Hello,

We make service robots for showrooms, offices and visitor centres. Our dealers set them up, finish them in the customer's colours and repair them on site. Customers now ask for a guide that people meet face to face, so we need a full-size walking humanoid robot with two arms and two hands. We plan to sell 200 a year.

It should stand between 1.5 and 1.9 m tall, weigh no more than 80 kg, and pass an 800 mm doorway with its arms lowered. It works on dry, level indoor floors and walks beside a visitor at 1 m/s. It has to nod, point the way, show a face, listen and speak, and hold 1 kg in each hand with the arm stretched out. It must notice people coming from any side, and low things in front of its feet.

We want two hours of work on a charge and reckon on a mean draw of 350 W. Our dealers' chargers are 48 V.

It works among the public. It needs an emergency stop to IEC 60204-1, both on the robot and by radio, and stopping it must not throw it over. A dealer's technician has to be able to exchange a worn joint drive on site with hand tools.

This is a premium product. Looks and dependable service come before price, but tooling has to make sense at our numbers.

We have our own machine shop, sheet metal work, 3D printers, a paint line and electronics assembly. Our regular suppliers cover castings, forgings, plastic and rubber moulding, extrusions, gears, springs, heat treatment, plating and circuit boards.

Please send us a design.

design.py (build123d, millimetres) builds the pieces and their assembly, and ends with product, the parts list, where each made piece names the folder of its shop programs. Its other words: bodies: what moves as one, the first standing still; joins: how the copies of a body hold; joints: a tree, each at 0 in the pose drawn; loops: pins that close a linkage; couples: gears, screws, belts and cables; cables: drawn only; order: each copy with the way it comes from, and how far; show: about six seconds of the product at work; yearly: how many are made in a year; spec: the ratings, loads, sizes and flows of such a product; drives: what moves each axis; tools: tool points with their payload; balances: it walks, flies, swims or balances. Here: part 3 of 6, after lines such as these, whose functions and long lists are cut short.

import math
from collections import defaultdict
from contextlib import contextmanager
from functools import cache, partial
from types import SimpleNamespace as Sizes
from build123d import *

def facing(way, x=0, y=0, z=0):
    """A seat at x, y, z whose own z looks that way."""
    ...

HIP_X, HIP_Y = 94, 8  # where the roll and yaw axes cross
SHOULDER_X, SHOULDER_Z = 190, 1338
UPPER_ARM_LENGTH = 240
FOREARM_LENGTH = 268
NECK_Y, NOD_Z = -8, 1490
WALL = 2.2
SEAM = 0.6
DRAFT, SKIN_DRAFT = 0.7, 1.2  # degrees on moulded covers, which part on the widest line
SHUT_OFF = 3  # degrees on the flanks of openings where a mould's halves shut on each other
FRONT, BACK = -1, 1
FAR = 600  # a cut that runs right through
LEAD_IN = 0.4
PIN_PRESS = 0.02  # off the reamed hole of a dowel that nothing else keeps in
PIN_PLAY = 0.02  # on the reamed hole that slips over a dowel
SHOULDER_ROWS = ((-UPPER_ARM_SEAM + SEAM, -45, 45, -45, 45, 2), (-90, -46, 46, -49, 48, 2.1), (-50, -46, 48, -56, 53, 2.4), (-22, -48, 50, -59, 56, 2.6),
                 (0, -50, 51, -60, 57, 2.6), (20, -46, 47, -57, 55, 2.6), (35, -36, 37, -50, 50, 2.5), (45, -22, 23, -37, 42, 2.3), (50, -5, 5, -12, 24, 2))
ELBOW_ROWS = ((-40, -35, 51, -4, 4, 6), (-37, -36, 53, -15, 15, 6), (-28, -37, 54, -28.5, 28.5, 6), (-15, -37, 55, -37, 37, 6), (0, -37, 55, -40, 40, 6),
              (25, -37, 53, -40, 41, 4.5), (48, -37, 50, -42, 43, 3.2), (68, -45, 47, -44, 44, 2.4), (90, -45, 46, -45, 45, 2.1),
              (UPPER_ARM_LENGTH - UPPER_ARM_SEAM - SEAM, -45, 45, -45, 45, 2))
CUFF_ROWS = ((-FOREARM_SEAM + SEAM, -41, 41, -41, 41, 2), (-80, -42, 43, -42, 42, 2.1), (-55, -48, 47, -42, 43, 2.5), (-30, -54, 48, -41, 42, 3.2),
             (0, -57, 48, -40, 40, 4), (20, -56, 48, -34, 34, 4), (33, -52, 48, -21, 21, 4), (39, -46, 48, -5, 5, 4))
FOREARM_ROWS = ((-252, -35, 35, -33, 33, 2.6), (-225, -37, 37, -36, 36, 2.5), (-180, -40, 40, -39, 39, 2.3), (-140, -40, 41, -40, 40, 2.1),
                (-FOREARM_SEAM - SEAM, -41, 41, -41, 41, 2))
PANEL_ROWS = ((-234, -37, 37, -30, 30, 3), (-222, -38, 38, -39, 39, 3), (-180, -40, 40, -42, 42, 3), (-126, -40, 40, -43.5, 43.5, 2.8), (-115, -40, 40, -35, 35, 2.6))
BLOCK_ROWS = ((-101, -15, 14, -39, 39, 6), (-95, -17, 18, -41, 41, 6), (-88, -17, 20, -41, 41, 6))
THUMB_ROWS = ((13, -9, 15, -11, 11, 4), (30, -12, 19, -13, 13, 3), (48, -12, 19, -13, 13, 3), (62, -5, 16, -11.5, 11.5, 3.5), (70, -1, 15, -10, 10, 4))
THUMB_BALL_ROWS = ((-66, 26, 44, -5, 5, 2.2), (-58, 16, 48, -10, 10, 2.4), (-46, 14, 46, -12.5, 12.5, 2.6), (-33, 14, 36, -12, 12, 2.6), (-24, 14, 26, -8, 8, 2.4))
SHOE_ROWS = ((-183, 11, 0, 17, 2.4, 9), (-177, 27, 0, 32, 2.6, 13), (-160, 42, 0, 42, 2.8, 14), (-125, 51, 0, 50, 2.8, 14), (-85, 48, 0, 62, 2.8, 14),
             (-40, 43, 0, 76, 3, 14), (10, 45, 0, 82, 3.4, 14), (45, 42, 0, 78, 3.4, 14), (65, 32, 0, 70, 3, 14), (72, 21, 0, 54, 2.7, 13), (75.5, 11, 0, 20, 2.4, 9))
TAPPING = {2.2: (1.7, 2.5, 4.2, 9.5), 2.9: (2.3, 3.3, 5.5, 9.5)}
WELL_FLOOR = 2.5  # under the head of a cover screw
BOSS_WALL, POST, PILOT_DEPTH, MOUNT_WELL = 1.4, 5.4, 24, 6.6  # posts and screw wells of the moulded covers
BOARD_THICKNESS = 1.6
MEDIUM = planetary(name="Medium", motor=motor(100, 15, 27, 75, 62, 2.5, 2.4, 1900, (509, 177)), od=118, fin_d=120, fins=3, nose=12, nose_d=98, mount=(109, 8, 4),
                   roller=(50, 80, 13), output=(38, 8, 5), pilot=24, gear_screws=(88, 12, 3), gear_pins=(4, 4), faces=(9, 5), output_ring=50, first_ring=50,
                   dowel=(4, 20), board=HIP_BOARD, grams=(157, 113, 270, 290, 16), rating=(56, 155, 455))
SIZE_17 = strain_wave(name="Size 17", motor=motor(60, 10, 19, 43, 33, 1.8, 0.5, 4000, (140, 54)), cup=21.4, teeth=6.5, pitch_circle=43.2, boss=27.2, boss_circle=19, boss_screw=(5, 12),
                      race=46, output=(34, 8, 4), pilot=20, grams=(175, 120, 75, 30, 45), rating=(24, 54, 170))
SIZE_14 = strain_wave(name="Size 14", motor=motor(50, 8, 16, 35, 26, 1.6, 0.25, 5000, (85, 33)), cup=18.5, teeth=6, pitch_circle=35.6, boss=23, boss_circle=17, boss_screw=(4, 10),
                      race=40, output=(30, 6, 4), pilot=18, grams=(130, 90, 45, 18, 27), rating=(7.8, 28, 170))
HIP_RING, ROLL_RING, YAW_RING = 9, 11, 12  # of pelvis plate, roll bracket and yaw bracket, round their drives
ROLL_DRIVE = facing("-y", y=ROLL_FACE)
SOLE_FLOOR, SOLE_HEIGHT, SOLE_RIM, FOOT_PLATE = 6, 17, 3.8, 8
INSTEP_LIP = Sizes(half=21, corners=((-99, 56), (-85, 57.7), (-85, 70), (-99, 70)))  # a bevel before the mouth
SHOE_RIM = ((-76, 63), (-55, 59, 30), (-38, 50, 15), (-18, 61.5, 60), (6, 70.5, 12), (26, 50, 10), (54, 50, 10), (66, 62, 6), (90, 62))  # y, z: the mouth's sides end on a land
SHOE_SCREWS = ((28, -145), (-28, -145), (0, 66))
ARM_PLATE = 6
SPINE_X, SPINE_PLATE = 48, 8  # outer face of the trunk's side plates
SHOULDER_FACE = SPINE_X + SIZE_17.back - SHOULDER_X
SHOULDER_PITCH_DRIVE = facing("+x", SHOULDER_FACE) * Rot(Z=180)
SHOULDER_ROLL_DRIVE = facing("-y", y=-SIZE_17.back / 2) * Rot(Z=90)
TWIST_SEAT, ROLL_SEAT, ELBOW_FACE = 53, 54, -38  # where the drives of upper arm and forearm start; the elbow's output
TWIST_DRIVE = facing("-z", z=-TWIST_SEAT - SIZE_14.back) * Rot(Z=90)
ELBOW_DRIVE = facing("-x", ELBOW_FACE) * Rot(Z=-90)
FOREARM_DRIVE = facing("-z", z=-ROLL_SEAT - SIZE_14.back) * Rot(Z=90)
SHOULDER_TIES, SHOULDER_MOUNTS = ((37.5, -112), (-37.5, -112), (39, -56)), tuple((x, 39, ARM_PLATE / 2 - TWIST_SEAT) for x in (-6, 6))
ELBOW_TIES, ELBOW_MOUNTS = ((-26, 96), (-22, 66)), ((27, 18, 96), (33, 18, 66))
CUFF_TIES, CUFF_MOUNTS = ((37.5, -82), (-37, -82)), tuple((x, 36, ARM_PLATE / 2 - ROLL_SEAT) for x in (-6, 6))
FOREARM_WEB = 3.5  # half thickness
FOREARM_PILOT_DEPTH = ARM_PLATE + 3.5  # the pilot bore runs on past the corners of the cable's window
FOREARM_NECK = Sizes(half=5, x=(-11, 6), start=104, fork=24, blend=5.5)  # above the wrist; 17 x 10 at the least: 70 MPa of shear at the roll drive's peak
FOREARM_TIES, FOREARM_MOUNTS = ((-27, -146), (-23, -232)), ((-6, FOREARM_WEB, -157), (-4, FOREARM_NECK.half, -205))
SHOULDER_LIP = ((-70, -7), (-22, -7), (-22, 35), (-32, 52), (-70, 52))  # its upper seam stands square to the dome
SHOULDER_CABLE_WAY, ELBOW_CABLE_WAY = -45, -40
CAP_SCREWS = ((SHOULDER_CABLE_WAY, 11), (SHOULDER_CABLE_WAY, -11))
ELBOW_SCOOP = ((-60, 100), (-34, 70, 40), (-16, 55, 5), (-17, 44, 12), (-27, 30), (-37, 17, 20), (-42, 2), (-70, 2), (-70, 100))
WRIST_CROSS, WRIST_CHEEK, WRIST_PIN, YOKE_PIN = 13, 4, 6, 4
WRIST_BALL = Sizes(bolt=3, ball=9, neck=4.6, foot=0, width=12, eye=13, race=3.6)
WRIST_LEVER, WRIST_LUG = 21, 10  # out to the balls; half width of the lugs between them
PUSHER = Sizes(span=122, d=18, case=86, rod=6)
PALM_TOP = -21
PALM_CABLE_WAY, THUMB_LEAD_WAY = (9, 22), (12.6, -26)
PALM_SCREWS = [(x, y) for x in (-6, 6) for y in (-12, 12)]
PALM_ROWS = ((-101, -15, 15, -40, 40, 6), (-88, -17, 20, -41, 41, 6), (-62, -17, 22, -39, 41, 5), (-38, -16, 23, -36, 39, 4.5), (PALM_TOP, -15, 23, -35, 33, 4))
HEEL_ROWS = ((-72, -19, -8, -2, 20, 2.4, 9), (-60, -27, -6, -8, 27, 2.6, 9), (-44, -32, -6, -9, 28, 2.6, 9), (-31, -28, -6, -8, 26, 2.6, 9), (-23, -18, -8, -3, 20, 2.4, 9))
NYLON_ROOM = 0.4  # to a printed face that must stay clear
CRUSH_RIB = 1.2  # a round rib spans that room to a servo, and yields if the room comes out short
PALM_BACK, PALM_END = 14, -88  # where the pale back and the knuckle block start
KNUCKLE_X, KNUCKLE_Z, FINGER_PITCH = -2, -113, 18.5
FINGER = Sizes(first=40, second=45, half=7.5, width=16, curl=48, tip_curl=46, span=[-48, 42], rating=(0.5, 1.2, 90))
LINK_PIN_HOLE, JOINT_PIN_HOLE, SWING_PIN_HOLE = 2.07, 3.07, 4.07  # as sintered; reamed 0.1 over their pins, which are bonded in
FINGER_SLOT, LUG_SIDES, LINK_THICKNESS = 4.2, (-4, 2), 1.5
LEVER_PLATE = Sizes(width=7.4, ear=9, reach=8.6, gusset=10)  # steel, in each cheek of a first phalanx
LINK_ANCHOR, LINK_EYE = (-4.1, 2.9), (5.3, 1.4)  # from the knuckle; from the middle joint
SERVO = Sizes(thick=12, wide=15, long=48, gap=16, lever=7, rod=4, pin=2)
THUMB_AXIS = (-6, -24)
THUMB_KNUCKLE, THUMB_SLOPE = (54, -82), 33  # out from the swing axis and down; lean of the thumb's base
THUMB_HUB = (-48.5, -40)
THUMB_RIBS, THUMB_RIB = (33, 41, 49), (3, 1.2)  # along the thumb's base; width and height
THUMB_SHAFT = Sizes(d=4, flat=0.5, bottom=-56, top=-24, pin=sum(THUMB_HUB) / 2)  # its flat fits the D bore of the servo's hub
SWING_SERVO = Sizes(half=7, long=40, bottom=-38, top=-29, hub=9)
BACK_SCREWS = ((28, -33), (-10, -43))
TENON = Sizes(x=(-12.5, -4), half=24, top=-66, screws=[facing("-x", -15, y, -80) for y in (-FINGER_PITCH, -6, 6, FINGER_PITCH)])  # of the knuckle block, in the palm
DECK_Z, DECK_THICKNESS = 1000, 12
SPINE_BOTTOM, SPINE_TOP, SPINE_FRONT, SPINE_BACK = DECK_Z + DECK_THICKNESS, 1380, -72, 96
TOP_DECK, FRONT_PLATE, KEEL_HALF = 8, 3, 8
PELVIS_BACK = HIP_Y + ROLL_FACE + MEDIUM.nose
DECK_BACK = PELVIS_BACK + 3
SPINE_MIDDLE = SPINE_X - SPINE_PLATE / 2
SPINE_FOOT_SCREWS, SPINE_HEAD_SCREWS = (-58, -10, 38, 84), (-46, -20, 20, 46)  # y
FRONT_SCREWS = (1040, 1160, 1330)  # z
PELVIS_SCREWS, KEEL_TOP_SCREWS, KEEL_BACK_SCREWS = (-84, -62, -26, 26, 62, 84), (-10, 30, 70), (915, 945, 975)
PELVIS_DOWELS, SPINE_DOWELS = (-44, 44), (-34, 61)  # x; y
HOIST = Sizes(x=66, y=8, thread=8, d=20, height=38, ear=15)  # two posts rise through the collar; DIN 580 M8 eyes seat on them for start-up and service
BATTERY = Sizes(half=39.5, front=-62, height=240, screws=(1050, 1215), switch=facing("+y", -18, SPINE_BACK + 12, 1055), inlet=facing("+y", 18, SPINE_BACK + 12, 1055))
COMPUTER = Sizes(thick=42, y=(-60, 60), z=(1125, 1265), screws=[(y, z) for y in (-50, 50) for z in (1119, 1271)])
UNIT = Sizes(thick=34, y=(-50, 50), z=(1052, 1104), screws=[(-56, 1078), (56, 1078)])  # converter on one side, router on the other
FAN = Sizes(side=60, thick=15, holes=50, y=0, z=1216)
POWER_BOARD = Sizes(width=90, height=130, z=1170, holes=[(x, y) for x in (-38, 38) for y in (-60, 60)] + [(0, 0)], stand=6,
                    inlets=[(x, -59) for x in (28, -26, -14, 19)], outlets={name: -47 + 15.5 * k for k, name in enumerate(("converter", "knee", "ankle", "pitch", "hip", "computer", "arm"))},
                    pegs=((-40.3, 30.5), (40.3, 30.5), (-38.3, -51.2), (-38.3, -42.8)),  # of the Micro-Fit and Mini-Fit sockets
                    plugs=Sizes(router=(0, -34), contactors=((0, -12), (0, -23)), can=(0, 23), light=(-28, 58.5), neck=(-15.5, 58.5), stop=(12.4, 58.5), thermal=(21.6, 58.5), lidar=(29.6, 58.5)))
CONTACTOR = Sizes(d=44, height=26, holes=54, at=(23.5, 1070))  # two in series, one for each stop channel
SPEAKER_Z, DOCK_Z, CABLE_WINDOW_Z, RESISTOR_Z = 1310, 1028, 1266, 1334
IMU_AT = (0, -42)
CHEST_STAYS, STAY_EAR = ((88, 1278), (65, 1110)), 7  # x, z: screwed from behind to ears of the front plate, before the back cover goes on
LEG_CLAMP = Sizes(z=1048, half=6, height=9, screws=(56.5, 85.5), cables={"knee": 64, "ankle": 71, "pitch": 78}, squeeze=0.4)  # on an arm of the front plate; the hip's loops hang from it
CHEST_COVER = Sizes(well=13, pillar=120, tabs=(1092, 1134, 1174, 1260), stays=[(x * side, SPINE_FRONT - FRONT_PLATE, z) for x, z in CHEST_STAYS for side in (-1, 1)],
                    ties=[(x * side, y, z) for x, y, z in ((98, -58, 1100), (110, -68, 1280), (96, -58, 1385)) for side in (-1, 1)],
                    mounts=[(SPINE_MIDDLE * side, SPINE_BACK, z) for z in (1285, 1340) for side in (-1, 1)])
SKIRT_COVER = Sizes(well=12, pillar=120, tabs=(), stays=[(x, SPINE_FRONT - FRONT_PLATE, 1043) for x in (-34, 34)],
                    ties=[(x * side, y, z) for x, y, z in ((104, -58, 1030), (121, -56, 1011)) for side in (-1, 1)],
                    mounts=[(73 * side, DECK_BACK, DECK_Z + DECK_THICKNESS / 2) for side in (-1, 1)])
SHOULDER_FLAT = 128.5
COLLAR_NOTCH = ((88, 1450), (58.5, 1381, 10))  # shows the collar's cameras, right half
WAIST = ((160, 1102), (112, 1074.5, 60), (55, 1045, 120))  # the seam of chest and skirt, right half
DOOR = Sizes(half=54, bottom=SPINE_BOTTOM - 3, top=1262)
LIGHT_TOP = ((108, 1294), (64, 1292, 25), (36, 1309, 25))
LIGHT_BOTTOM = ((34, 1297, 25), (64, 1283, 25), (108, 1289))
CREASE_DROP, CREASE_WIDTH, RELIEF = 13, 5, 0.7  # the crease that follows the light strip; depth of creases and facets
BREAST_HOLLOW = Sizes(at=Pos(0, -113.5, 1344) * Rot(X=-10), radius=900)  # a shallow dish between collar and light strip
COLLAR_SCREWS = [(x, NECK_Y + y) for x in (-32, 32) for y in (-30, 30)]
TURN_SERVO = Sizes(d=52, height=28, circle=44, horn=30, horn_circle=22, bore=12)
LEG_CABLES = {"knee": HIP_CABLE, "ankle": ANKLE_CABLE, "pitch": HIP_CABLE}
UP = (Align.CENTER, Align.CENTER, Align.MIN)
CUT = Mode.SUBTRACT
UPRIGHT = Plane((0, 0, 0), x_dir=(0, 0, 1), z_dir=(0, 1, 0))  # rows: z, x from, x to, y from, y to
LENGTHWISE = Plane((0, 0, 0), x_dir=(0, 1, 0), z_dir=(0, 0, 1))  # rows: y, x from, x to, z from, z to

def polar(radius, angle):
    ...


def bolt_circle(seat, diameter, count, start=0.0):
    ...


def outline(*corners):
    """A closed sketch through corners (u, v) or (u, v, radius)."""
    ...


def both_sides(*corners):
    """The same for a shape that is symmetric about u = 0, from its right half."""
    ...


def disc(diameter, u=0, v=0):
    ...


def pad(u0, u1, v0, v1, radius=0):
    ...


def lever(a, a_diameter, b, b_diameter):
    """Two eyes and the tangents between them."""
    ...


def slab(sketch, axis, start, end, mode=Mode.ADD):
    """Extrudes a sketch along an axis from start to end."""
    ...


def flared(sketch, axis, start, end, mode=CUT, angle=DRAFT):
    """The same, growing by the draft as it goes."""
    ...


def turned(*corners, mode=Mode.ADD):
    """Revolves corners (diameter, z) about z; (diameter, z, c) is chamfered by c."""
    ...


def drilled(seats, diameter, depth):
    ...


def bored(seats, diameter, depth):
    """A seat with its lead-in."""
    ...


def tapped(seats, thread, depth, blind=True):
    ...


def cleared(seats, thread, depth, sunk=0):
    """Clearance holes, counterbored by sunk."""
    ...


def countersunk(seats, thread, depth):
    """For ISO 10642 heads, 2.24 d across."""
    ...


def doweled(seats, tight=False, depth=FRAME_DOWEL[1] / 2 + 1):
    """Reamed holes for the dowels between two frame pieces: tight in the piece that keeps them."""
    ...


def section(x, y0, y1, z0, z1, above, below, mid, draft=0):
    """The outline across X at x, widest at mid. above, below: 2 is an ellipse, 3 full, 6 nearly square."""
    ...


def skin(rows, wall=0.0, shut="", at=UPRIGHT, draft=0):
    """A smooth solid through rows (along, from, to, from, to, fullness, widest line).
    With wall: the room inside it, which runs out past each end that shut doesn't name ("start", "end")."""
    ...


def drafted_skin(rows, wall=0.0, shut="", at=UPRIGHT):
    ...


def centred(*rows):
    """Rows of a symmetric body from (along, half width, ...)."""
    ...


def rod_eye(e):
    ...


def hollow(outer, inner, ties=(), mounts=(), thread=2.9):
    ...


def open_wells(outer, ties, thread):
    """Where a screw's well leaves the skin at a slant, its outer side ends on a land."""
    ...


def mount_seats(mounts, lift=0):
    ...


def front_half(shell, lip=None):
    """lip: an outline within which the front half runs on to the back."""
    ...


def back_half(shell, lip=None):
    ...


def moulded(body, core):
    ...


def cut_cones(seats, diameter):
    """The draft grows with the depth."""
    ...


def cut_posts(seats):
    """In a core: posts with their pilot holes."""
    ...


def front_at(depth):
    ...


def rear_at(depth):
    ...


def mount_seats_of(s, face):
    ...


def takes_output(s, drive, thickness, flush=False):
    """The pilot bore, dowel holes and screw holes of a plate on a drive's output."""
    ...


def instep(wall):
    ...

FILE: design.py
def shoe_form():
    rows, heel, plate = centred(*SHOE_ROWS), SHOE_SCREWS[-1][1], SOLE_FLOOR + FOOT_PLATE
    above_rim = outline(*SHOE_RIM, (90, 120), (-70, 120))
    with BuildPart() as body:
        add(drafted_skin(rows, at=LENGTHWISE))
        instep(0)
        with BuildPart(mode=CUT):
            flared(pad(-INSTEP_LIP.half, INSTEP_LIP.half, -110, -80), "z", 50, 80, Mode.ADD, 10 * DRAFT)
            slab(outline(*INSTEP_LIP.corners), "x", -FAR, FAR, Mode.INTERSECT)
        flared(both_sides((30, 58, 12), (38, -40, 40), (24, -88, 8)), "z", 30, 100)  # mouth
        slab(above_rim, "x", -FAR, FAR, CUT)
        cut_cones([Pos(0, heel, plate + PILOT_DEPTH + WALL)], 2.8)  # cores the heel post from above
    with BuildPart() as core:
        add(drafted_skin(rows, WALL, "start end", LENGTHWISE))
        instep(WALL)
        slab(above_rim, "x", -FAR, FAR, CUT)
        slab(pad(-FAR, FAR, -FAR, FAR), "z", -FAR, SOLE_HEIGHT + 0.2)
        cut_posts([Pos(x, y, plate) for x, y in SHOE_SCREWS])
        flared(pad(-BOSS_WALL / 2, BOSS_WALL / 2, heel + 2.2, heel + 14), "z", SOLE_HEIGHT + 1, 70)
    return body.part, core.part


def make_shoe():
    return moulded(*shoe_form())


# ======== Arm brackets
def takes_drive(s, drive, thickness):
    """The pilot bore and screw holes of a plate behind a strain wave drive."""
    face = drive * rear_at(s.back + thickness)
    bored([drive * front_at(s.back)], s.motor.od, thickness)
    cleared(mount_seats_of(s, face), 3, thickness)


def make_shoulder_bracket():
    back = SIZE_17.back / 2
    with BuildPart() as bracket:
        slab(lever((0, 0), SIZE_17.race, (back + 20, 0), 40) & pad(-FAR, back, -FAR, FAR), "x", SHOULDER_FACE, SHOULDER_FACE + ARM_PLATE)
        slab(lever((0, 0), SIZE_17.od, (SHOULDER_FACE, 0), SIZE_17.race) & pad(SHOULDER_FACE, FAR, -FAR, FAR), "y", back, back + ARM_PLATE)
        takes_output(SIZE_17, SHOULDER_PITCH_DRIVE, ARM_PLATE, flush=True)
        takes_drive(SIZE_17, SHOULDER_ROLL_DRIVE, ARM_PLATE)
        tapped([facing("+y", x, back + ARM_PLATE, z) for x, z in CAP_SCREWS], 3, ARM_PLATE, blind=False)
        drilled([facing("+y", SHOULDER_CABLE_WAY, back + ARM_PLATE)], 11, ARM_PLATE)
    return bracket.part


def make_upper_arm_bracket():
    face = -SIZE_17.back / 2
    with BuildPart() as bracket:
        slab(lever((0, 0), SIZE_17.race - 2, (0, -TWIST_SEAT), 36) & pad(-FAR, FAR, -TWIST_SEAT, FAR), "y", face - ARM_PLATE, face)
        slab(both_sides((10, SHOULDER_MOUNTS[0][1]), (32.5, 17, 30), (32.5, -15, 30), (20, face - ARM_PLATE)), "z", -TWIST_SEAT, ARM_PLATE - TWIST_SEAT)
        takes_output(SIZE_17, SHOULDER_ROLL_DRIVE, ARM_PLATE, flush=True)
        takes_drive(SIZE_14, TWIST_DRIVE, ARM_PLATE)
        tapped(mount_seats(SHOULDER_MOUNTS), 3, 6)
    return bracket.part


@cache
def make_elbow_bracket():
    top, face = UPPER_ARM_LENGTH - TWIST_SEAT - SIZE_14.back, ELBOW_FACE + SIZE_14.back
    with BuildPart() as bracket:
        slab(outline((-20, top), (29, top), (face + ARM_PLATE, 48), (face + ARM_PLATE, -40), (face, -40), (face, 36, 7), (33, 42), (20, top - 12), (20, top - ARM_PLATE), (-20, top - ARM_PLATE)), "y", -FAR, FAR)
        with BuildSketch(mode=Mode.PRIVATE) as side:
            add(disc(SIZE_14.od) + outline((18, 0), (18, top + 1), (-20, top + 1), (-20, 92, 30), (-10, 62, 30), (-10, 0)))
            fillet([v for v in side.vertices() if 20 < v.Y < 35], 9)
        slab(side.sketch, "x", -FAR, FAR, Mode.INTERSECT)
        takes_output(SIZE_14, facing("-z", z=top) * Rot(Z=30), ARM_PLATE)
        takes_drive(SIZE_14, ELBOW_DRIVE, ARM_PLATE)
        tapped(mount_seats(ELBOW_MOUNTS), 3, 6)
    return bracket.part


@cache
def make_forearm_bracket():
    inner = ELBOW_FACE - ARM_PLATE
    with BuildPart() as bracket:
        slab(lever((0, 0), SIZE_14.race + 2, (0, -ROLL_SEAT), 22) & pad(-FAR, FAR, -ROLL_SEAT, FAR), "x", inner, ELBOW_FACE)
        slab(outline((inner, -14), (-16, -32.5, 28), (32.5, -32.5, 32), (32.5, 14, 28), (10, CUFF_MOUNTS[0][1]), (-10, CUFF_MOUNTS[0][1]), (inner, 14)), "z", -ROLL_SEAT, ARM_PLATE - ROLL_SEAT)
        takes_output(SIZE_14, ELBOW_DRIVE, ARM_PLATE, flush=True)
        takes_drive(SIZE_14, FOREARM_DRIVE, ARM_PLATE)
        tapped(mount_seats(CUFF_MOUNTS), 3, 6)
        drilled([facing("-x", inner, 0, ELBOW_CABLE_WAY)], 11, ARM_PLATE)
    return bracket.part


def lug_seats(z, lift=0):
    return [facing(way, WRIST_LEVER, side * (WRIST_LUG + lift), z) for way, side in (("-y", -1), ("+y", 1))]


def make_forearm_frame():
    """A spine from the roll drive's output to the wrist's fork, with the lug for the two pushers."""
    top, wrist, inside, n = -ROLL_SEAT - SIZE_14.back, -FOREARM_LENGTH, WRIST_CROSS / 2 + 0.1, FOREARM_NECK
    outside, fork = inside + WRIST_CHEEK, wrist + n.fork
    side = outline((-20, top), (WRIST_LEVER + 4, top), (WRIST_LEVER + 4, wrist + PUSHER.span - 6), (8, wrist + 90, 30), (n.x[1], fork + 8, 50), (n.x[1], wrist),
                   (-n.x[1], wrist), (n.x[0], wrist + 14, 20), (n.x[0], fork + 10, 20), (-20, wrist + 80, 50))
    with BuildPart() as frame:
        slab(side + disc(2 * n.x[1], 0, wrist), "y", -outside, outside)
        slab(both_sides((FOREARM_WEB, top), (FOREARM_WEB, wrist + n.start), (n.half, wrist + n.start), (n.half, fork, n.blend), (outside + 1, fork), (outside + 1, -FAR)), "x", -FAR, FAR, Mode.INTERSECT)
        slab(pad(-20, WRIST_LEVER + 4, top - ARM_PLATE, top), "y", -20, 20)
        slab(disc(8, WRIST_LEVER, wrist + PUSHER.span), "y", -WRIST_LUG, WRIST_LUG)
        slab(pad(-inside, inside, wrist - 20, wrist + 16, 3.2), "x", -FAR, FAR, CUT)
        slab(disc(WRIST_PIN + 0.1, 0, wrist), "y", -FAR, FAR, CUT)
        slab(pad(-7, 7, top - 22, top - ARM_PLATE, 3.2), "y", -FAR, FAR, CUT)  # the cable leaves the drive here
        takes_output(SIZE_14, facing("-z", z=top), ARM_PLATE)
        drilled([Pos(Z=top)], SIZE_14.pilot, FOREARM_PILOT_DEPTH)
        tapped(lug_seats(wrist + PUSHER.span), 3, 7)
        tapped(mount_seats(FOREARM_MOUNTS), 3, 2 * n.half, blind=False)
    return frame.part


# ======== Arm covers
@cache
def shoulder_shell():
    with BuildPart() as room:
        add(skin(SHOULDER_ROWS, WALL, "end"))
        for x, z in SHOULDER_TIES:  # webs tie the screws' bosses to the wall
            slab(pad(x, math.copysign(FAR, x), z - 3.5, z + 3.5), "y", -FAR, FAR, CUT)
    with BuildPart() as shell:
        add(hollow(skin(SHOULDER_ROWS), room.part, SHOULDER_TIES, SHOULDER_MOUNTS, 2.2))
        open_wells(skin(SHOULDER_ROWS), SHOULDER_TIES, 2.2)
        slab(outline((70, -20), (70, 70), (-70, 70), (-70, -95), (-24, -64, 12), (-6, -40.6), (30, -40.6)), "y", 27, FAR, CUT)  # the bracket and its cap swing here
        slab(pad(-27, 36, -66, -6, 8), "x", -FAR, -30, CUT)  # armpit
    return shell.part


@cache
def make_shoulder_front_cover():
    return front_half(shoulder_shell(), outline(*SHOULDER_LIP))


@cache
def make_shoulder_back_cover():
    return back_half(shoulder_shell(), outline(*SHOULDER_LIP))


@cache
def make_shoulder_cap():
    """Covers the bracket behind the shoulder, and turns with it."""
    plate = SIZE_17.back / 2 + ARM_PLATE
    with BuildPart() as cap:
        for inset, mode in ((0, Mode.ADD), (WALL, CUT)):
            with BuildPart(mode=mode) as body:
                slab(outline((-75, 57 - inset), (39.4 - inset, 45 - inset, 42 - inset), (39.4 - inset, inset - 40, 40 - inset), (-75, inset - 40)), "y", 28 - inset, plate + 15 - inset)
                fillet([e for e in body.edges().group_by(Axis.Y)[-1] if e.center().X > -74], 11 - inset)
        slab(outline((-90, 70), (-52, 70), (-52, -22), (-6, -35), (-6, -46), (-90, -46)), "y", 0, FAR, CUT)
        for x, z in CAP_SCREWS:
            slab(disc(10, x, z), "y", plate, plate + 14)
        cleared([facing("+y", x, plate + 15, z) for x, z in CAP_SCREWS], 3, 15, sunk=15 - WELL_FLOOR)
    return cap.part

@cache
def elbow_shell():
    scoop = outline(*ELBOW_SCOOP)
    scoops = scoop, offset(scoop, WALL), offset(scoop, WALL / 2)
    with BuildPart() as shell:
        bodies = []
        for wall, cut in zip((0, WALL, WALL / 2), scoops):
            with BuildPart(mode=Mode.PRIVATE) as body:
                add(skin(ELBOW_ROWS, wall, "start"))
                slab(cut, "x", -FAR, FAR, CUT)  # room for the folded forearm
            bodies.append(body.part)
        outer, room, under_seam = bodies
        add(hollow(outer, room, ELBOW_TIES, ELBOW_MOUNTS, 2.2))
        slab(disc(SIZE_14.od + 1.5), "x", -FAR, -20, CUT)
        with BuildPart(mode=CUT):  # slanting seam across the barrel
            slab(outline((17.7, 40), (-2, -10, 90), (-19, -27), (-17, -27), (-0.4, -10.4, 90), (19.3, 40)), "y", -FAR, -10)
            add(under_seam, mode=CUT)
            slab(pad(-FAR, FAR, 9, FAR), "x", -FAR, FAR, CUT)
    return shell.part


@cache
def make_elbow_front_cover():
    return front_half(elbow_shell())


@cache
def make_elbow_back_cover():
    return back_half(elbow_shell())


@cache
def cuff_shell():
    """The top of the forearm, with the cheek on the inner side of the elbow."""
    with BuildPart() as shell:
        bodies = []
        for wall in (0, WALL):
            with BuildPart(mode=Mode.PRIVATE) as body:
                add(skin(CUFF_ROWS, wall, "end"))
                slab(outline((ELBOW_FACE - 0.5 + 2 * wall, 60), (ELBOW_FACE - 0.5 + 2 * wall, -41.2 - wall), (34, -41.2 - wall), (70, -60 - wall), (70, 60)), "y", -FAR, FAR, CUT)
                slab(outline((-60, -18), (-41 + wall, -18), (-35.5 + wall, -41), (-44 + wall, -76), (-60, -76)), "x", -FAR, FAR, CUT)
                for x, z in CUFF_TIES if wall else ():  # ledges for the screws
                    slab(pad(x - 4.2, x + 4.2, z - 4.5, z + 4.5), "y", -FAR, FAR, CUT)
            bodies.append(body.part)
        add(hollow(*bodies, CUFF_TIES, CUFF_MOUNTS, 2.2))
        open_wells(bodies[0], CUFF_TIES, 2.2)
        slab(disc(SIZE_14.od) + pad(-40, 0, -17, 17), "z", -44.5, -40, CUT)
    return shell.part


@cache
def make_cuff_front_cover():
    return front_half(cuff_shell())


@cache
def make_cuff_back_cover():
    return back_half(cuff_shell())


@cache
def forearm_shell():
    with BuildPart() as outer:
        slab(both_sides((21, -117, 10), (19, -232, 8)), "y", -FAR, FAR)  # raised panels over the pushers
        add(skin(PANEL_ROWS), mode=Mode.INTERSECT)
        add(skin(FOREARM_ROWS))
    with BuildPart() as shell:
        add(hollow(outer.part, skin(FOREARM_ROWS, WALL), FOREARM_TIES, FOREARM_MOUNTS, 2.2))
        slab(both_sides((18, -243, 5), (26, -256)), "y", -FAR, FAR, CUT)
    return shell.part


@cache
def make_forearm_front_cover():
    return front_half(forearm_shell())


@cache
def make_forearm_back_cover():
    return back_half(forearm_shell())


# ======== Wrist
def make_wrist_cross():
    half = WRIST_CROSS / 2
    with BuildPart() as cross:
        slab(pad(-half, half, -half, half, 2.5), "y", -half, half)
        slab(disc(WRIST_PIN + 0.05), "y", -FAR, FAR, CUT)
        slab(disc(YOKE_PIN - PIN_PRESS), "x", -FAR, FAR, CUT)
    return cross.part


def make_wrist_pin():
    half = WRIST_CROSS / 2 + WRIST_CHEEK
    with BuildPart() as pin:
        turned((0, -half), (WRIST_PIN, -half, LEAD_IN), (WRIST_PIN, half, LEAD_IN), (0, half))
        slab(disc(YOKE_PIN + 0.1), "x", -FAR, FAR, CUT)
    return pin.part


def make_hand_yoke():
    inside = WRIST_CROSS / 2 + 0.1
    outside = inside + WRIST_CHEEK
    with BuildPart() as yoke:
        slab(outline((-outside, PALM_TOP), (outside, PALM_TOP), (outside, -16, 4), (WRIST_LEVER + 3, -2.6), (WRIST_LEVER, 4), (inside, 4), (inside, -15, 3.2), (-inside, -15, 3.2), (-inside, 4), (-outside, 4)), "y", -4.5, 4.5)
        slab(pad(-outside, outside, PALM_TOP, PALM_TOP + 3), "y", -16, 16)
        slab(disc(8, WRIST_LEVER, 0), "y", -WRIST_LUG, WRIST_LUG)
        drilled([facing("-x", -outside)], YOKE_PIN + 0.1, 2 * outside + 2)
        tapped(lug_seats(0), 3, 7)
        drilled([Pos(x, y, PALM_TOP + 3) for x, y in PALM_SCREWS], TAPPING[2.9][1], 3)
    return yoke.part


def make_pusher_case():
    with BuildPart() as case:
        turned((0, -5.5), (3.4, -5.5), (3.4, -9), (PUSHER.d, -13), (PUSHER.d, -PUSHER.case, 2), (PUSHER.rod + 0.1, -PUSHER.case), (PUSHER.rod + 0.1, -30), (0, -30))
        rod_eye(WRIST_BALL)
    return case.part


def make_pusher_rod():
    with BuildPart() as rod:
        turned((0, -5.5), (3.4, -5.5), (3.4, -11), (PUSHER.rod, -14), (PUSHER.rod, -73), (0, -73))
        rod_eye(WRIST_BALL)
    return rod.part


# ======== Hand
def knuckle_at(k):
    return Pos(KNUCKLE_X, (k - 1.5) * FINGER_PITCH, KNUCKLE_Z)


def thumb_knuckle():
    """In the thumb base's frame, whose x points away from the swing axis."""
    return Pos(THUMB_KNUCKLE[0], 0, THUMB_KNUCKLE[1]) * Rot(Y=-THUMB_SLOPE)


def knuckle_lug():
    with BuildPart(mode=Mode.PRIVATE) as lug:
        slab(outline((3.6, 14), (3.6, -3.8, 3.5), (-4, -3.8, 3), (-7.4, 2, 3), (-7.4, 14)), "y", *LUG_SIDES)
        slab(disc(3.2) + disc(LINK_PIN_HOLE, *LINK_ANCHOR), "y", -FAR, FAR, CUT)
    return lug.part


def servo_room(open_back=0, open_end=0, play=0.1):
    """The pocket of a linear servo and the way of its rod, in its knuckle's frame. Where the back is open, the servo lies on the floor."""
    s = SERVO
    with BuildPart(mode=Mode.PRIVATE) as room:
        slab(pad(s.lever - s.thick / 2 - (0 if open_back else play), s.lever + s.thick / 2 + play + open_back, -s.wide / 2 - play, s.wide / 2 + play), "z", s.gap, s.gap + s.long + 0.1 + open_end)
        slab(pad(s.lever - s.rod / 2 - 0.5, s.lever + s.rod / 2 + 0.5, -s.wide / 2 - 0.1, s.wide / 2 + 0.1), "z", 0, s.gap)
    return room.part


@cache
def make_palm():
    s, (x, y) = SWING_SERVO, THUMB_AXIS
    with BuildPart() as palm:
        add(skin(PALM_ROWS))
        add(skin(HEEL_ROWS))
        slab(pad(-FAR, PALM_BACK, PALM_END, FAR), "y", -FAR, FAR, Mode.INTERSECT)
        for k in range(4):
            add(knuckle_at(k) * servo_room(open_back=5, open_end=NYLON_ROOM), mode=CUT)
            end = (knuckle_at(k) * Pos(SERVO.lever, 0, SERVO.gap + SERVO.long)).position
            slab(disc(CRUSH_RIB, end.X - CRUSH_RIB / 2, end.Z + CRUSH_RIB / 2), "y", end.Y - 5, end.Y + 5)
        slab(pad(x - s.half, 40, y - s.half - 0.1, y - s.half + s.long + 0.1, 5), "z", s.bottom, s.top + 0.3, CUT)
        slab(disc(s.hub + 2, x, y), "z", s.bottom - NYLON_ROOM, s.bottom, CUT)  # the servo's hub turns clear of the floor
        slab(pad(-FAR, x + 8.5, -FAR, y + 12), "z", THUMB_HUB[0] - 0.6, THUMB_HUB[1] + 0.3, CUT)  # the thumb swings here
        slab(pad(6, FAR, -30, 32), "z", -49, -46, CUT)  # for the servos' leads
        slab(pad(9.5, FAR, 2, 24.5), "z", -47, s.bottom + 1, CUT)
        slab(pad(11, FAR, THUMB_LEAD_WAY[1] - 1.5, THUMB_LEAD_WAY[1] + 1.5), "z", -47, PALM_TOP, CUT)
        drilled([Pos(*PALM_CABLE_WAY, PALM_TOP)], 6, 26)
        drilled([Pos(x, y, PALM_TOP)], 4.2, 36)
        drilled([Pos(u, v, PALM_TOP) for u, v in PALM_SCREWS], TAPPING[2.9][0], 8)
        drilled([facing("+x", PALM_BACK, u, v) for u, v in BACK_SCREWS], TAPPING[2.2][0], 8.5)
        slab(pad(TENON.x[0], TENON.x[1] + NYLON_ROOM, -TENON.half - NYLON_ROOM, TENON.half + NYLON_ROOM), "z", PALM_END, TENON.top + 0.3, CUT)
        drilled(TENON.screws, TAPPING[2.9][0], 14.5)
        drilled([seat * Pos(Z=5) for seat in TENON.screws], 6.2, 5)
    return palm.part


@cache
def make_hand_back():
    s, (x, y) = SWING_SERVO, THUMB_AXIS
    with BuildPart() as back:
        add(skin(PALM_ROWS))
        slab(pad(PALM_BACK, FAR, PALM_END + 0.3, FAR), "y", -FAR, FAR, Mode.INTERSECT)
        slab(pad(-24, 24, -72, -50, 4), "x", PALM_BACK, PALM_BACK + 4, CUT)  # for the hand's controller
        for k in range(4):  # pads that hold the servos down
            u, v = KNUCKLE_X + SERVO.lever + SERVO.thick / 2, knuckle_at(k).position.Y
            slab(pad(v - 4, v + 4, -84, -75), "x", u + NYLON_ROOM, PALM_BACK)
            slab(disc(CRUSH_RIB, u + CRUSH_RIB / 2, v), "z", -83, -76)
        slab(pad(y + 4, y + 24, s.bottom + 1, s.top - 1), "x", x + s.half + NYLON_ROOM, PALM_BACK)
        for v in (y + 6, y + 22):
            slab(disc(CRUSH_RIB, x + s.half + CRUSH_RIB / 2, v), "z", s.bottom + 2, s.top - 2)
        drilled([facing("-x", PALM_BACK + WELL_FLOOR, u, v) for u, v in BACK_SCREWS], 5, 20)
        drilled([facing("+x", PALM_BACK + WELL_FLOOR, u, v) for u, v in BACK_SCREWS], TAPPING[2.2][1], WELL_FLOOR)
    return back.part


def make_knuckle_block():
    with BuildPart() as block:
        add(skin(BLOCK_ROWS))
        for k in range(4):
            add(knuckle_at(k) * knuckle_lug())
            add(knuckle_at(k) * servo_room(play=NYLON_ROOM), mode=CUT)  # the palm locates the servos
        slab(pad(*TENON.x, -TENON.half, TENON.half), "z", PALM_END, TENON.top)
        drilled(TENON.screws, TAPPING[2.9][0], 12)
    return block.part


def make_first_phalanx(d):
    """A fork at each end. Its cheeks take the two lever plates, and its ears only cover them."""
    p, cheek = LEVER_PLATE, FINGER_SLOT + LINK_THICKNESS
    with BuildPart() as phalanx:
        slab(lever((0, 0), 2 * FINGER.half - 2, (0, -d.first), 2 * d.half) + lever((0, -16), 2 * d.half, (0, -d.first), 2 * d.half), "y", -d.width / 2, d.width / 2)
        slab(pad(-d.half - 0.2, d.half + 0.2, -d.width / 2 - 0.1, d.width / 2 + 0.1, 4.5), "z", -FAR, FAR, Mode.INTERSECT)
        slab(lever((0, 0), 12, polar(p.reach, d.curl), p.ear), "y", -SERVO.wide / 2, SERVO.wide / 2)
        for u0, u1, v0, v1 in ((-20, 20, -13, 20), (-5.4, 5.4, -d.first, 0), (-20, 20, -FAR, d.half + 3.5 - d.first)):
            slab(pad(u0, u1, v0, v1), "y", -FINGER_SLOT, FINGER_SLOT, CUT)
        slab(pad(-20, 20, -p.gusset - 0.5, 20) + pad(-p.width / 2 - 0.2, p.width / 2 + 0.2, -FAR, 0), "y", -cheek, cheek, CUT)
        slab(disc(JOINT_PIN_HOLE) + disc(JOINT_PIN_HOLE, 0, -d.first), "y", -FAR, FAR, CUT)
        slab(Rot(Z=d.curl) * lever(LINK_ANCHOR, 2.4, [2 * u for u in LINK_ANCHOR], 2.4), "y", 0, FAR, CUT)  # way in for the link's pin, open to the rim
    return phalanx.part


def make_lever_plate(d):
    """The servo's cross pin runs in its slot. It sits on both joint pins, so the finger's moment passes through no nylon."""
    p = LEVER_PLATE
    ear = polar(p.reach, d.curl)
    with BuildPart() as plate:
        slab(lever((0, 0), p.width, (0, -d.first), p.width) + lever((0, 0), p.width, ear, p.ear), "z", 0, LINK_THICKNESS)
        slab(outline((0, 0), (p.width / 2, -p.gusset), (ear[0] + 3, ear[1] - 3)), "z", 0, LINK_THICKNESS)
        slab(lever(polar(SERVO.lever - 0.3, d.curl), SERVO.pin + 0.1, polar(2 * p.reach, d.curl), SERVO.pin + 0.1), "z", 0, LINK_THICKNESS, CUT)
        drilled([Pos(0, v, LINK_THICKNESS) for v in (0, -d.first)], 3.1, LINK_THICKNESS)
    return plate.part


def make_tip_phalanx(d):
    start, half, wide = -d.half - 0.9, d.half - 0.5, d.width / 2
    with BuildPart() as phalanx:
        add(skin(centred((-d.second, 1.5, -2, 2, 2), (2 - d.second, half - 3, 3.5 - wide, wide - 3.5, 2.2), (8 - d.second, half - 1.2, 1.4 - wide, wide - 1.4, 2.5), (start, half, -wide, wide, 3))))
        slab(lever((0, 0), 2 * FINGER.half, (0, start - 2), 10), "y", *LUG_SIDES)
        slab(disc(3.2), "y", -FAR, FAR, CUT)
        drilled([Rot(Y=-d.tip_curl) * facing("+y", LINK_EYE[0], LUG_SIDES[1], LINK_EYE[1])], LINK_PIN_HOLE, 6)
    return phalanx.part


def link_ends(d):
    return Pos(LINK_ANCHOR[0], 0, LINK_ANCHOR[1]), Rot(Y=d.curl) * Pos(LINK_EYE[0], 0, LINK_EYE[1] - d.first)


def make_coupling_link(d):
    """Curls the tip as the first phalanx curls."""
    anchor, eye = link_ends(d)
    length = round((anchor.position - eye.position).length, 1)
    with BuildPart() as link:
        slab(disc(5) + pad(0, length, -1.4, 1.4) + disc(5, length), "z", 0, LINK_THICKNESS)
        drilled([Pos(x, 0, LINK_THICKNESS) for x in (0, length)], 2.2, LINK_THICKNESS)
    return link.part


def make_thumb_base():
    knuckle = thumb_knuckle()
    with BuildPart() as base:
        add(knuckle * skin(THUMB_ROWS))
        for z in THUMB_RIBS:
            (width, high), (_, x0, x1, y0, y1, full) = THUMB_RIB, THUMB_ROWS[1]
            add(knuckle * Solid.extrude(Face(UPRIGHT * section(z - width, x0 - high, x1 + high, y0 - high, y1 + high, full, full, 0)), (0, 0, width)))
        add(skin(THUMB_BALL_ROWS))
        slab(lever((0, 0), 14, (24, 0), 17), "z", *THUMB_HUB)
        add(knuckle * knuckle_lug())
        add(knuckle * servo_room(open_end=20), mode=CUT)
        drilled([knuckle * facing("+y", SERVO.lever, 20, SERVO.gap + SERVO.long + 1.5)], JOINT_PIN_HOLE, 40)
        drilled([Pos(Z=THUMB_HUB[1])], SWING_PIN_HOLE, 10)
        slab(disc(LINK_PIN_HOLE, 0, THUMB_SHAFT.pin), "y", -FAR, FAR, CUT)
    return base.part


def make_thumb_shaft():
    """Slips through the servo's hub, which turns it by the flat, and stops on it where the flat ends; a cross pin keeps it in and turns the thumb with it."""
    s = THUMB_SHAFT
    with BuildPart() as shaft:
        turned((0, s.bottom), (s.d, s.bottom, LEAD_IN), (s.d, s.top, LEAD_IN), (0, s.top))
        slab(pad(-s.d, s.d, s.d / 2 - s.flat, s.d), "z", s.bottom, SWING_SERVO.top, CUT)
        slab(disc(2.05, 0, s.pin), "y", -FAR, FAR, CUT)
    return shaft.part


def make_finger_servo():
    s = SERVO
    with BuildPart() as case:
        slab(pad(s.lever - s.thick / 2, s.lever + s.thick / 2, -s.wide / 2, s.wide / 2, 1), "z", s.gap, s.gap + s.long)
        drilled([facing("-z", s.lever, 0, s.gap)], s.rod + 0.1, 24)
    return case.part


def make_finger_servo_rod():
    s, half = SERVO, FINGER_SLOT + LINK_THICKNESS - 0.1
    with BuildPart() as rod:
        slab(disc(s.rod, s.lever), "z", -2, s.gap + 15)
        slab(disc(s.pin, s.lever), "y", -half, half)
    return rod.part


def make_thumb_servo():
    s = SWING_SERVO
    with BuildPart() as case:
        slab(pad(-s.half, s.half, -s.half, s.long - s.half, 5), "z", s.bottom, s.top)
        drilled([Pos(Z=s.top)], s.hub + 0.1, FAR)
    return case.part


def make_thumb_servo_hub():
    s, bore = SWING_SERVO, THUMB_SHAFT.d + PIN_PLAY
    with BuildPart() as hub:
        slab(disc(s.hub), "z", 0, s.top - s.bottom)
        slab(disc(bore) & pad(-bore, bore, -bore, bore / 2 - THUMB_SHAFT.flat), "z", 0, s.top - s.bottom, CUT)
    return hub.part


def make_hand_controller():
    with BuildPart() as module:
        slab(pad(-23.8, 23.8, -71.8, -50.2, 4), "x", PALM_BACK + 0.5, PALM_BACK + 4)
    return module.part


# ======== Pelvis and trunk frame
def spine_seats(way, z, ys):
    return [facing(way, side * SPINE_MIDDLE, y, z) for side in (-1, 1) for y in ys]


def deck_seats(z):
    return [Pos(x, PELVIS_BACK - HIP_RING / 2, z) for x in PELVIS_SCREWS] + [Pos(0, y, z) for y in KEEL_TOP_SCREWS]


def pelvis_dowel_seats(way):
    return [facing(way, x, PELVIS_BACK - HIP_RING / 2, DECK_Z) for x in PELVIS_DOWELS]


def make_pelvis_plate():
    """Hangs from the deck and carries both hip roll drives."""
    front, rim = PELVIS_BACK - HIP_RING, MEDIUM.fin_d / 2
    with BuildPart() as plate:
        slab(both_sides((100, DECK_Z), (HIP_X + rim, HIP_Z + 26, 60), (HIP_X + rim, HIP_Z - rim, rim - 1), (HIP_X - 26, HIP_Z - rim, 50), (40, 847, 12)), "y", front, PELVIS_BACK)
        slab(pad(-26, 26, 856, 872, 6.5), "y", front, PELVIS_BACK, CUT)
        for place in (HIP * ROLL_DRIVE, flipped(HIP * ROLL_DRIVE)):
            drilled([place * rear_at(MEDIUM.nose)], MEDIUM.nose_d, HIP_RING)
            tapped(mount_seats_of(MEDIUM, place * rear_at(MEDIUM.nose)), MEDIUM.mount[2], HIP_RING, blind=False)
        for side in (-1, 1):  # ways for the roll drives' cables
            slab(lever((side * 32, 962), 26, (side * 84, 964), 22), "y", front, PELVIS_BACK, CUT)
        tapped(deck_seats(DECK_Z)[: len(PELVIS_SCREWS)], 5, 14)
        doweled(pelvis_dowel_seats("+z"), tight=True)
        cleared([facing("+y", 0, PELVIS_BACK, z) for z in KEEL_BACK_SCREWS], 6, HIP_RING)
    return plate.part


def make_pelvis_keel():
    back = PELVIS_BACK - HIP_RING
    with BuildPart() as keel:
        slab(outline((back, DECK_Z), (-20, DECK_Z), (-20, 978, 6), (66, 946, 20), (80, 903, 6), (back, 903)), "x", -KEEL_HALF, KEEL_HALF)
        tapped(deck_seats(DECK_Z)[len(PELVIS_SCREWS) :], 5, 14)
        tapped([facing("+y", 0, back, z) for z in KEEL_BACK_SCREWS], 6, 12)
    return keel.part


def imu_seats(lift=0):
    return [facing("-z", IMU_AT[0] + x, IMU_AT[1], DECK_Z - lift) for x in (-14, 14)]


def make_pelvis_deck():
    with BuildPart() as deck:
        slab(both_sides((100, DECK_BACK, 8), (100, 40, 30), (56, SPINE_FRONT, 10)), "z", DECK_Z, SPINE_BOTTOM)
        for side in (-1, 1):
            slab(lever((side * 74, 74), 30, (side * 68, 12), 20), "z", DECK_Z, SPINE_BOTTOM, CUT)
        countersunk(deck_seats(SPINE_BOTTOM), 5, DECK_THICKNESS)
        cleared(spine_seats("-z", DECK_Z, SPINE_FOOT_SCREWS), 5, DECK_THICKNESS)
        doweled(pelvis_dowel_seats("-z"), depth=DECK_THICKNESS)
        doweled(spine_seats("+z", SPINE_BOTTOM, SPINE_DOWELS), tight=True, depth=DECK_THICKNESS)
        tapped(imu_seats() + mount_seats(SKIRT_COVER.mounts), 3, 6)
    return deck.part


def make_spine_plate():
    """Drawn about its own middle plane; it carries a shoulder drive and a computer, and guides the battery."""
    half = SPINE_PLATE / 2
    with BuildPart() as plate:
        slab(outline((SPINE_FRONT, SPINE_BOTTOM), (SPINE_BACK, SPINE_BOTTOM), (SPINE_BACK, 1352, 10), (70, SPINE_TOP), (SPINE_FRONT, SPINE_TOP, 8)), "x", -half, half)
        for z0, z1 in ((1042, 1104), (1135, 1188), (1202, 1255)):
            slab(pad(-38, 48, z0, z1, 12), "x", -half, half, CUT)
        slab(disc(14, 20, 1290), "x", -half, half, CUT)  # cable way
        takes_drive(SIZE_17, Pos(-SPINE_MIDDLE, 0, 0) * SHOULDER * SHOULDER_PITCH_DRIVE, SPINE_PLATE)
        bored([facing("-x", -half, 0, SHOULDER_Z)], SIZE_17.motor.od, SPINE_PLATE)
        tapped([facing("+x", half, y, z) for y, z in COMPUTER.screws + UNIT.screws], 4, SPINE_PLATE, blind=False)
        tapped([facing("-z", 0, y, SPINE_BOTTOM) for y in SPINE_FOOT_SCREWS], 5, 14)
        doweled([facing("-z", 0, y, SPINE_BOTTOM) for y in SPINE_DOWELS])
        tapped([Pos(0, y, SPINE_TOP) for y in SPINE_HEAD_SCREWS], 4, 9)
        tapped([facing("-y", 0, SPINE_FRONT, z) for z in FRONT_SCREWS] + [facing("+y", 0, SPINE_BACK, z) for z in BATTERY.screws], 4, 8)
        tapped([facing("+y", 0, y, z) for x, y, z in CHEST_COVER.mounts if x > 0], 3, 6)
    return plate.part


def turn_servo_seats(z):
    return bolt_circle(Pos(0, NECK_Y, z), TURN_SERVO.circle, 4)


def hoist_seats(z, way="+z"):
    return [facing(way, side * HOIST.x, HOIST.y, z) for side in (-1, 1)]


def make_hoist_post():
    """Its top has the DIN 580 M8 eye's shoulder, 20 across, and thread for its 13 mm shank."""
    h = HOIST
    with BuildPart() as post:
        turned((0, 0), (h.d, 0, 0.2), (h.d, h.height, 0.2), (0, h.height))
        tapped([facing("-z"), Pos(Z=h.height)], h.thread, 14)
    return post.part


def make_top_deck():
    top, side, ear, (front, back) = SPINE_TOP + TOP_DECK, SPINE_X + 1, HOIST.x + HOIST.d / 2 + 1, (HOIST.y - HOIST.ear, HOIST.y + HOIST.ear)
    with BuildPart() as deck:
        slab(both_sides((side, 54, 5), (side, back, 7), (ear, back, 12), (ear, front, 12), (side, front, 7), (side, -56, 5)), "z", SPINE_TOP, top)
        countersunk(hoist_seats(SPINE_TOP, "-z"), HOIST.thread, TOP_DECK)
        drilled([Pos(0, NECK_Y, top)], 20, TOP_DECK)
        countersunk(spine_seats("+z", top, SPINE_HEAD_SCREWS), 4, TOP_DECK)
        tapped(turn_servo_seats(top) + [Pos(x, y, top) for x, y in COLLAR_SCREWS], 3, TOP_DECK, blind=False)
    return deck.part


def on_front(x, z, lift=0):
    return facing("-y", x, SPINE_FRONT - FRONT_PLATE - lift, z)


def contactor_seats(lift=0):
    x, z = CONTACTOR.at
    return [on_front(side * x, z + way * CONTACTOR.holes / 2, lift) for side in (-1, 1) for way in (-1, 1)]


def clamp_seats(lift=0):
    return [on_front(side * x, LEG_CLAMP.z, lift) for side in (-1, 1) for x in LEG_CLAMP.screws]


def make_leg_cable_clamp():
    """Squeezes the three cables that cross a hip against the front plate. Drawn about its middle groove."""
    c, middle = LEG_CLAMP, LEG_CLAMP.cables["ankle"]
    with BuildPart() as clamp:
        slab(pad(c.screws[0] - middle - 4, c.screws[1] - middle + 4, -c.half, c.half, 3), "z", 0, c.height)
        for name, x in c.cables.items():
            d, u = LEG_CABLES[name], x - middle
            slab(lever((u, -d), d, (u, d / 2 - c.squeeze), d), "y", -FAR, FAR, CUT)
        cleared([Pos(x - middle, 0, c.height) for x in c.screws], 3, c.height)
    return clamp.part


def make_front_plate():
    """Braces the spine plates and carries power board, contactors, loudspeaker, the legs' cables and the chest cover."""
    edge, ears = SPINE_X + 3, (*CHEST_STAYS, (LEG_CLAMP.screws[1] - 2, LEG_CLAMP.z))
    corners = [corner for x, z in ears for corner in ((edge, z + STAY_EAR + 3, 3), (x + STAY_EAR, z + STAY_EAR, 5), (x + STAY_EAR, z - STAY_EAR, 5), (edge, z - STAY_EAR - 3, 3))]
    with BuildPart() as plate:
        slab(both_sides((edge, 1345, 5), *corners, (edge, SPINE_BOTTOM + 4, 5)), "y", SPINE_FRONT - FRONT_PLATE, SPINE_FRONT)
        slab(pad(-28, 28, CABLE_WINDOW_Z - 12, CABLE_WINDOW_Z + 8, 6) + pad(-20, 20, DOCK_Z - 4, DOCK_Z + 4, 3), "y", -FAR, 0, CUT)  # cable ways
        cleared([on_front(x, DOCK_Z) for x in (-30, 30)], 3, FRONT_PLATE)
        cleared([on_front(side * SPINE_MIDDLE, z) for side in (-1, 1) for z in FRONT_SCREWS], 4, FRONT_PLATE)
        tapped([on_front(x, POWER_BOARD.z + z) for x, z in POWER_BOARD.holes] + [on_front(x, z) for x in (-30, 30) for z in (SPEAKER_Z, RESISTOR_Z)], 3, FRONT_PLATE, blind=False)
        tapped(contactor_seats() + clamp_seats(), 3, FRONT_PLATE, blind=False)
        cleared([on_front(x, z) for x, y, z in SKIRT_COVER.stays + CHEST_COVER.stays], 3, FRONT_PLATE)
    return plate.part


def make_power_board():
    b = POWER_BOARD
    with BuildPart() as board:
        slab(pad(-b.width / 2, b.width / 2, -b.height / 2, b.height / 2), "z", 0, BOARD_THICKNESS)
        drilled([Pos(x, y, BOARD_THICKNESS) for x, y in b.holes], 3.2, BOARD_THICKNESS)
        drilled([Pos(x, y, BOARD_THICKNESS) for x, y in b.inlets], 4.4, BOARD_THICKNESS)
        drilled([Pos(x, y, BOARD_THICKNESS) for x, y in b.pegs], 3, BOARD_THICKNESS)
    return board.part


# ======== Bought units of trunk and head
def make_battery():
    b = BATTERY
    with BuildPart() as pack:
        slab(pad(-b.half, b.half, SPINE_BOTTOM, SPINE_BOTTOM + b.height, 4), "y", b.front, SPINE_BACK + 12)
        slab(pad(-SPINE_X - 1, SPINE_X + 1, SPINE_BOTTOM + 20, SPINE_BOTTOM + b.height - 20, 4), "y", SPINE_BACK, SPINE_BACK + 3)
        slab(pad(-28, 28, 1150, 1180, 8), "y", SPINE_BACK - 8, FAR, CUT)  # grip
        cleared(battery_seats(), 4, 3)
        drilled(door_seats(), 3, 7)
        with Locations(b.switch, b.inlet):
            Cylinder(8, 6, align=UP)
        drilled([b.inlet * Pos(Z=6)], 12, 10)
    return pack.part


def make_battery_dock():
    with BuildPart() as dock:
        slab(pad(-36, 36, -8, 8, 2), "z", SPINE_FRONT - BATTERY.front, 0)
        drilled([Pos(x, 0, 0) for x in (-30, 30)], 3, 7)
    return dock.part


def battery_seats():
    return [facing("+y", side * SPINE_MIDDLE, SPINE_BACK + 3, z) for side in (-1, 1) for z in BATTERY.screws]


def door_seats(lift=0):
    return [facing("+y", 0, SPINE_BACK + 12 + lift, z) for z in (1100, 1230)]


def cased_unit(u):
    slab(pad(*u.y, *u.z, 5), "x", 0, u.thick)
    for y, z in u.screws:
        slab(pad(y - 7, y + 7, z - 7, z + 7, 3), "x", 0, 3)
    cleared([facing("+x", 3, y, z) for y, z in u.screws], 4, 3)


def fan_seats(x):
    return bolt_circle(facing("+x", x, FAN.y, FAN.z), FAN.holes * math.sqrt(2), 4, 0.5)


def make_computer():
    with BuildPart() as computer:
        cased_unit(COMPUTER)
        for z in range(COMPUTER.z[0] + 8, 1184, 7):  # fins
            slab(pad(-FAR, FAR, z, z + 4), "x", COMPUTER.thick - 12, FAR, CUT)
        for z in range(FAN.z - 19, FAN.z + 18, 7):
            slab(pad(-FAR, FAR, z, z + 4), "x", COMPUTER.thick - 12, FAR, CUT)
        drilled(fan_seats(COMPUTER.thick), 4, 7)
    return computer.part


def make_cased_unit():
    with BuildPart() as unit:
        cased_unit(UNIT)
    return unit.part


def make_fan():
    half = FAN.side / 2
    with BuildPart() as fan:
        slab(pad(-half, half, -half, half, 4) - disc(FAN.side - 3), "z", 0, FAN.thick)
        slab(disc(26), "z", 0, FAN.thick - 1)
        with PolarLocations(half - 9, 7):
            Box(18, 5, 2, align=UP)
        drilled(bolt_circle(Pos(Z=FAN.thick), FAN.holes * math.sqrt(2), 4, 0.5), 4.5, FAN.thick)
    return fan.part


def make_eared_unit(diameter, height, holes):
    """A round unit on a flange with two holes: loudspeaker, contactor, inertial unit."""
    with BuildPart() as unit:
        slab(lever((-holes / 2, 0), 12, (holes / 2, 0), 12), "z", 0, 3)
        turned((0, 0), (diameter, 0), (diameter, height, 2), (0, height))
        cleared([Pos(x, 0, 3) for x in (-holes / 2, holes / 2)], 3, 3)
    return unit.part


def make_braking_resistor():
    with BuildPart() as resistor:
        slab(pad(-35, 35, -10, 10, 3), "z", 0, 3)
        slab(pad(-25, 25, -10, 10), "z", 3, 24)
        cleared([Pos(x, 0, 3) for x in (-30, 30)], 3, 3)
    return resistor.part


def make_stop_button():
    with BuildPart() as button:
        turned((0, -24), (16, -24), (16, 0), (24, 0), (24, 4), (14, 4), (14, 9), (30, 9), (30, 17, 4), (0, 17))
    return button.part


def make_depth_camera():
    with BuildPart() as camera:
        slab(lever((-35, 0), 18, (35, 0), 18), "z", -18, 0)
        drilled([Pos(x, 0, 0) for x in (-28, -8, 8, 28)], 8, 0.6)
    return camera.part


def make_collar_camera():
    with BuildPart() as camera:
        turned((0, -16), (15, -16), (15, -1, 0.6), (9, -1), (9, -2), (5, -1.2), (0, -1))
    return camera.part


def make_flat_module(width, height, thickness):
    with BuildPart() as module:
        slab(pad(-width / 2, width / 2, -height / 2, height / 2, 1.5), "z", 0, thickness)
    return module.part


# ======== Covers of the trunk
def below_waist(lift):
    return both_sides(*((c[0], c[1] + lift, *c[2:]) for c in reversed(WAIST)), (200, WAIST[0][1]), (200, 800))

def light_outline(play=0):
    top, bottom = ([(c[0] + play * (len(c) == 2), c[1] + way * play, *c[2:]) for c in row] for row, way in ((LIGHT_TOP, 1), (LIGHT_BOTTOM, -1)))
    return both_sides(*reversed(top), *reversed(bottom))


def door_outline(play=0):
    return pad(-DOOR.half - play, DOOR.half + play, DOOR.bottom - play, DOOR.top + play, 8 + play)


def relief(sketch, rows):
    """Sinks an outline into the front of a moulded cover."""
    with BuildPart(mode=Mode.PRIVATE) as skim:
        flared(sketch, "y", -60, -130, Mode.ADD)
        add(drafted_skin(rows, RELIEF), mode=CUT)
    add(skim.part, mode=CUT)


def crease_outline():
    upper, lower = ([(c[0], c[1] - drop, *c[2:]) for c in LIGHT_BOTTOM] for drop in (CREASE_DROP, CREASE_DROP + CREASE_WIDTH))
    return both_sides(*upper, *reversed(lower))


def shoulder_flats(side, wall):
    x, z = SHOULDER_FLAT - wall, SHOULDER_Z - 54
    for way in (-1, 1):
        flared(outline((way * x, 1500), (way * x, z, 10), (way * (x + 22), z - 32), (way * (x + 22), 1500)), "y", -side, side * 130)


def breast_hollow(wall):
    h = BREAST_HOLLOW
    with Locations(h.at * Pos(Y=-h.radius)):
        Sphere(h.radius + wall, mode=CUT)


def cut_chest_openings(side):
    """In body and core alike, so that the mould parts along the cover's edge."""
    flared(below_waist(SEAM / 2), "y", -side, side * 160, angle=SHUT_OFF)
    if side == FRONT:
        flared(both_sides(*COLLAR_NOTCH), "y", -60, -130, angle=SHUT_OFF)
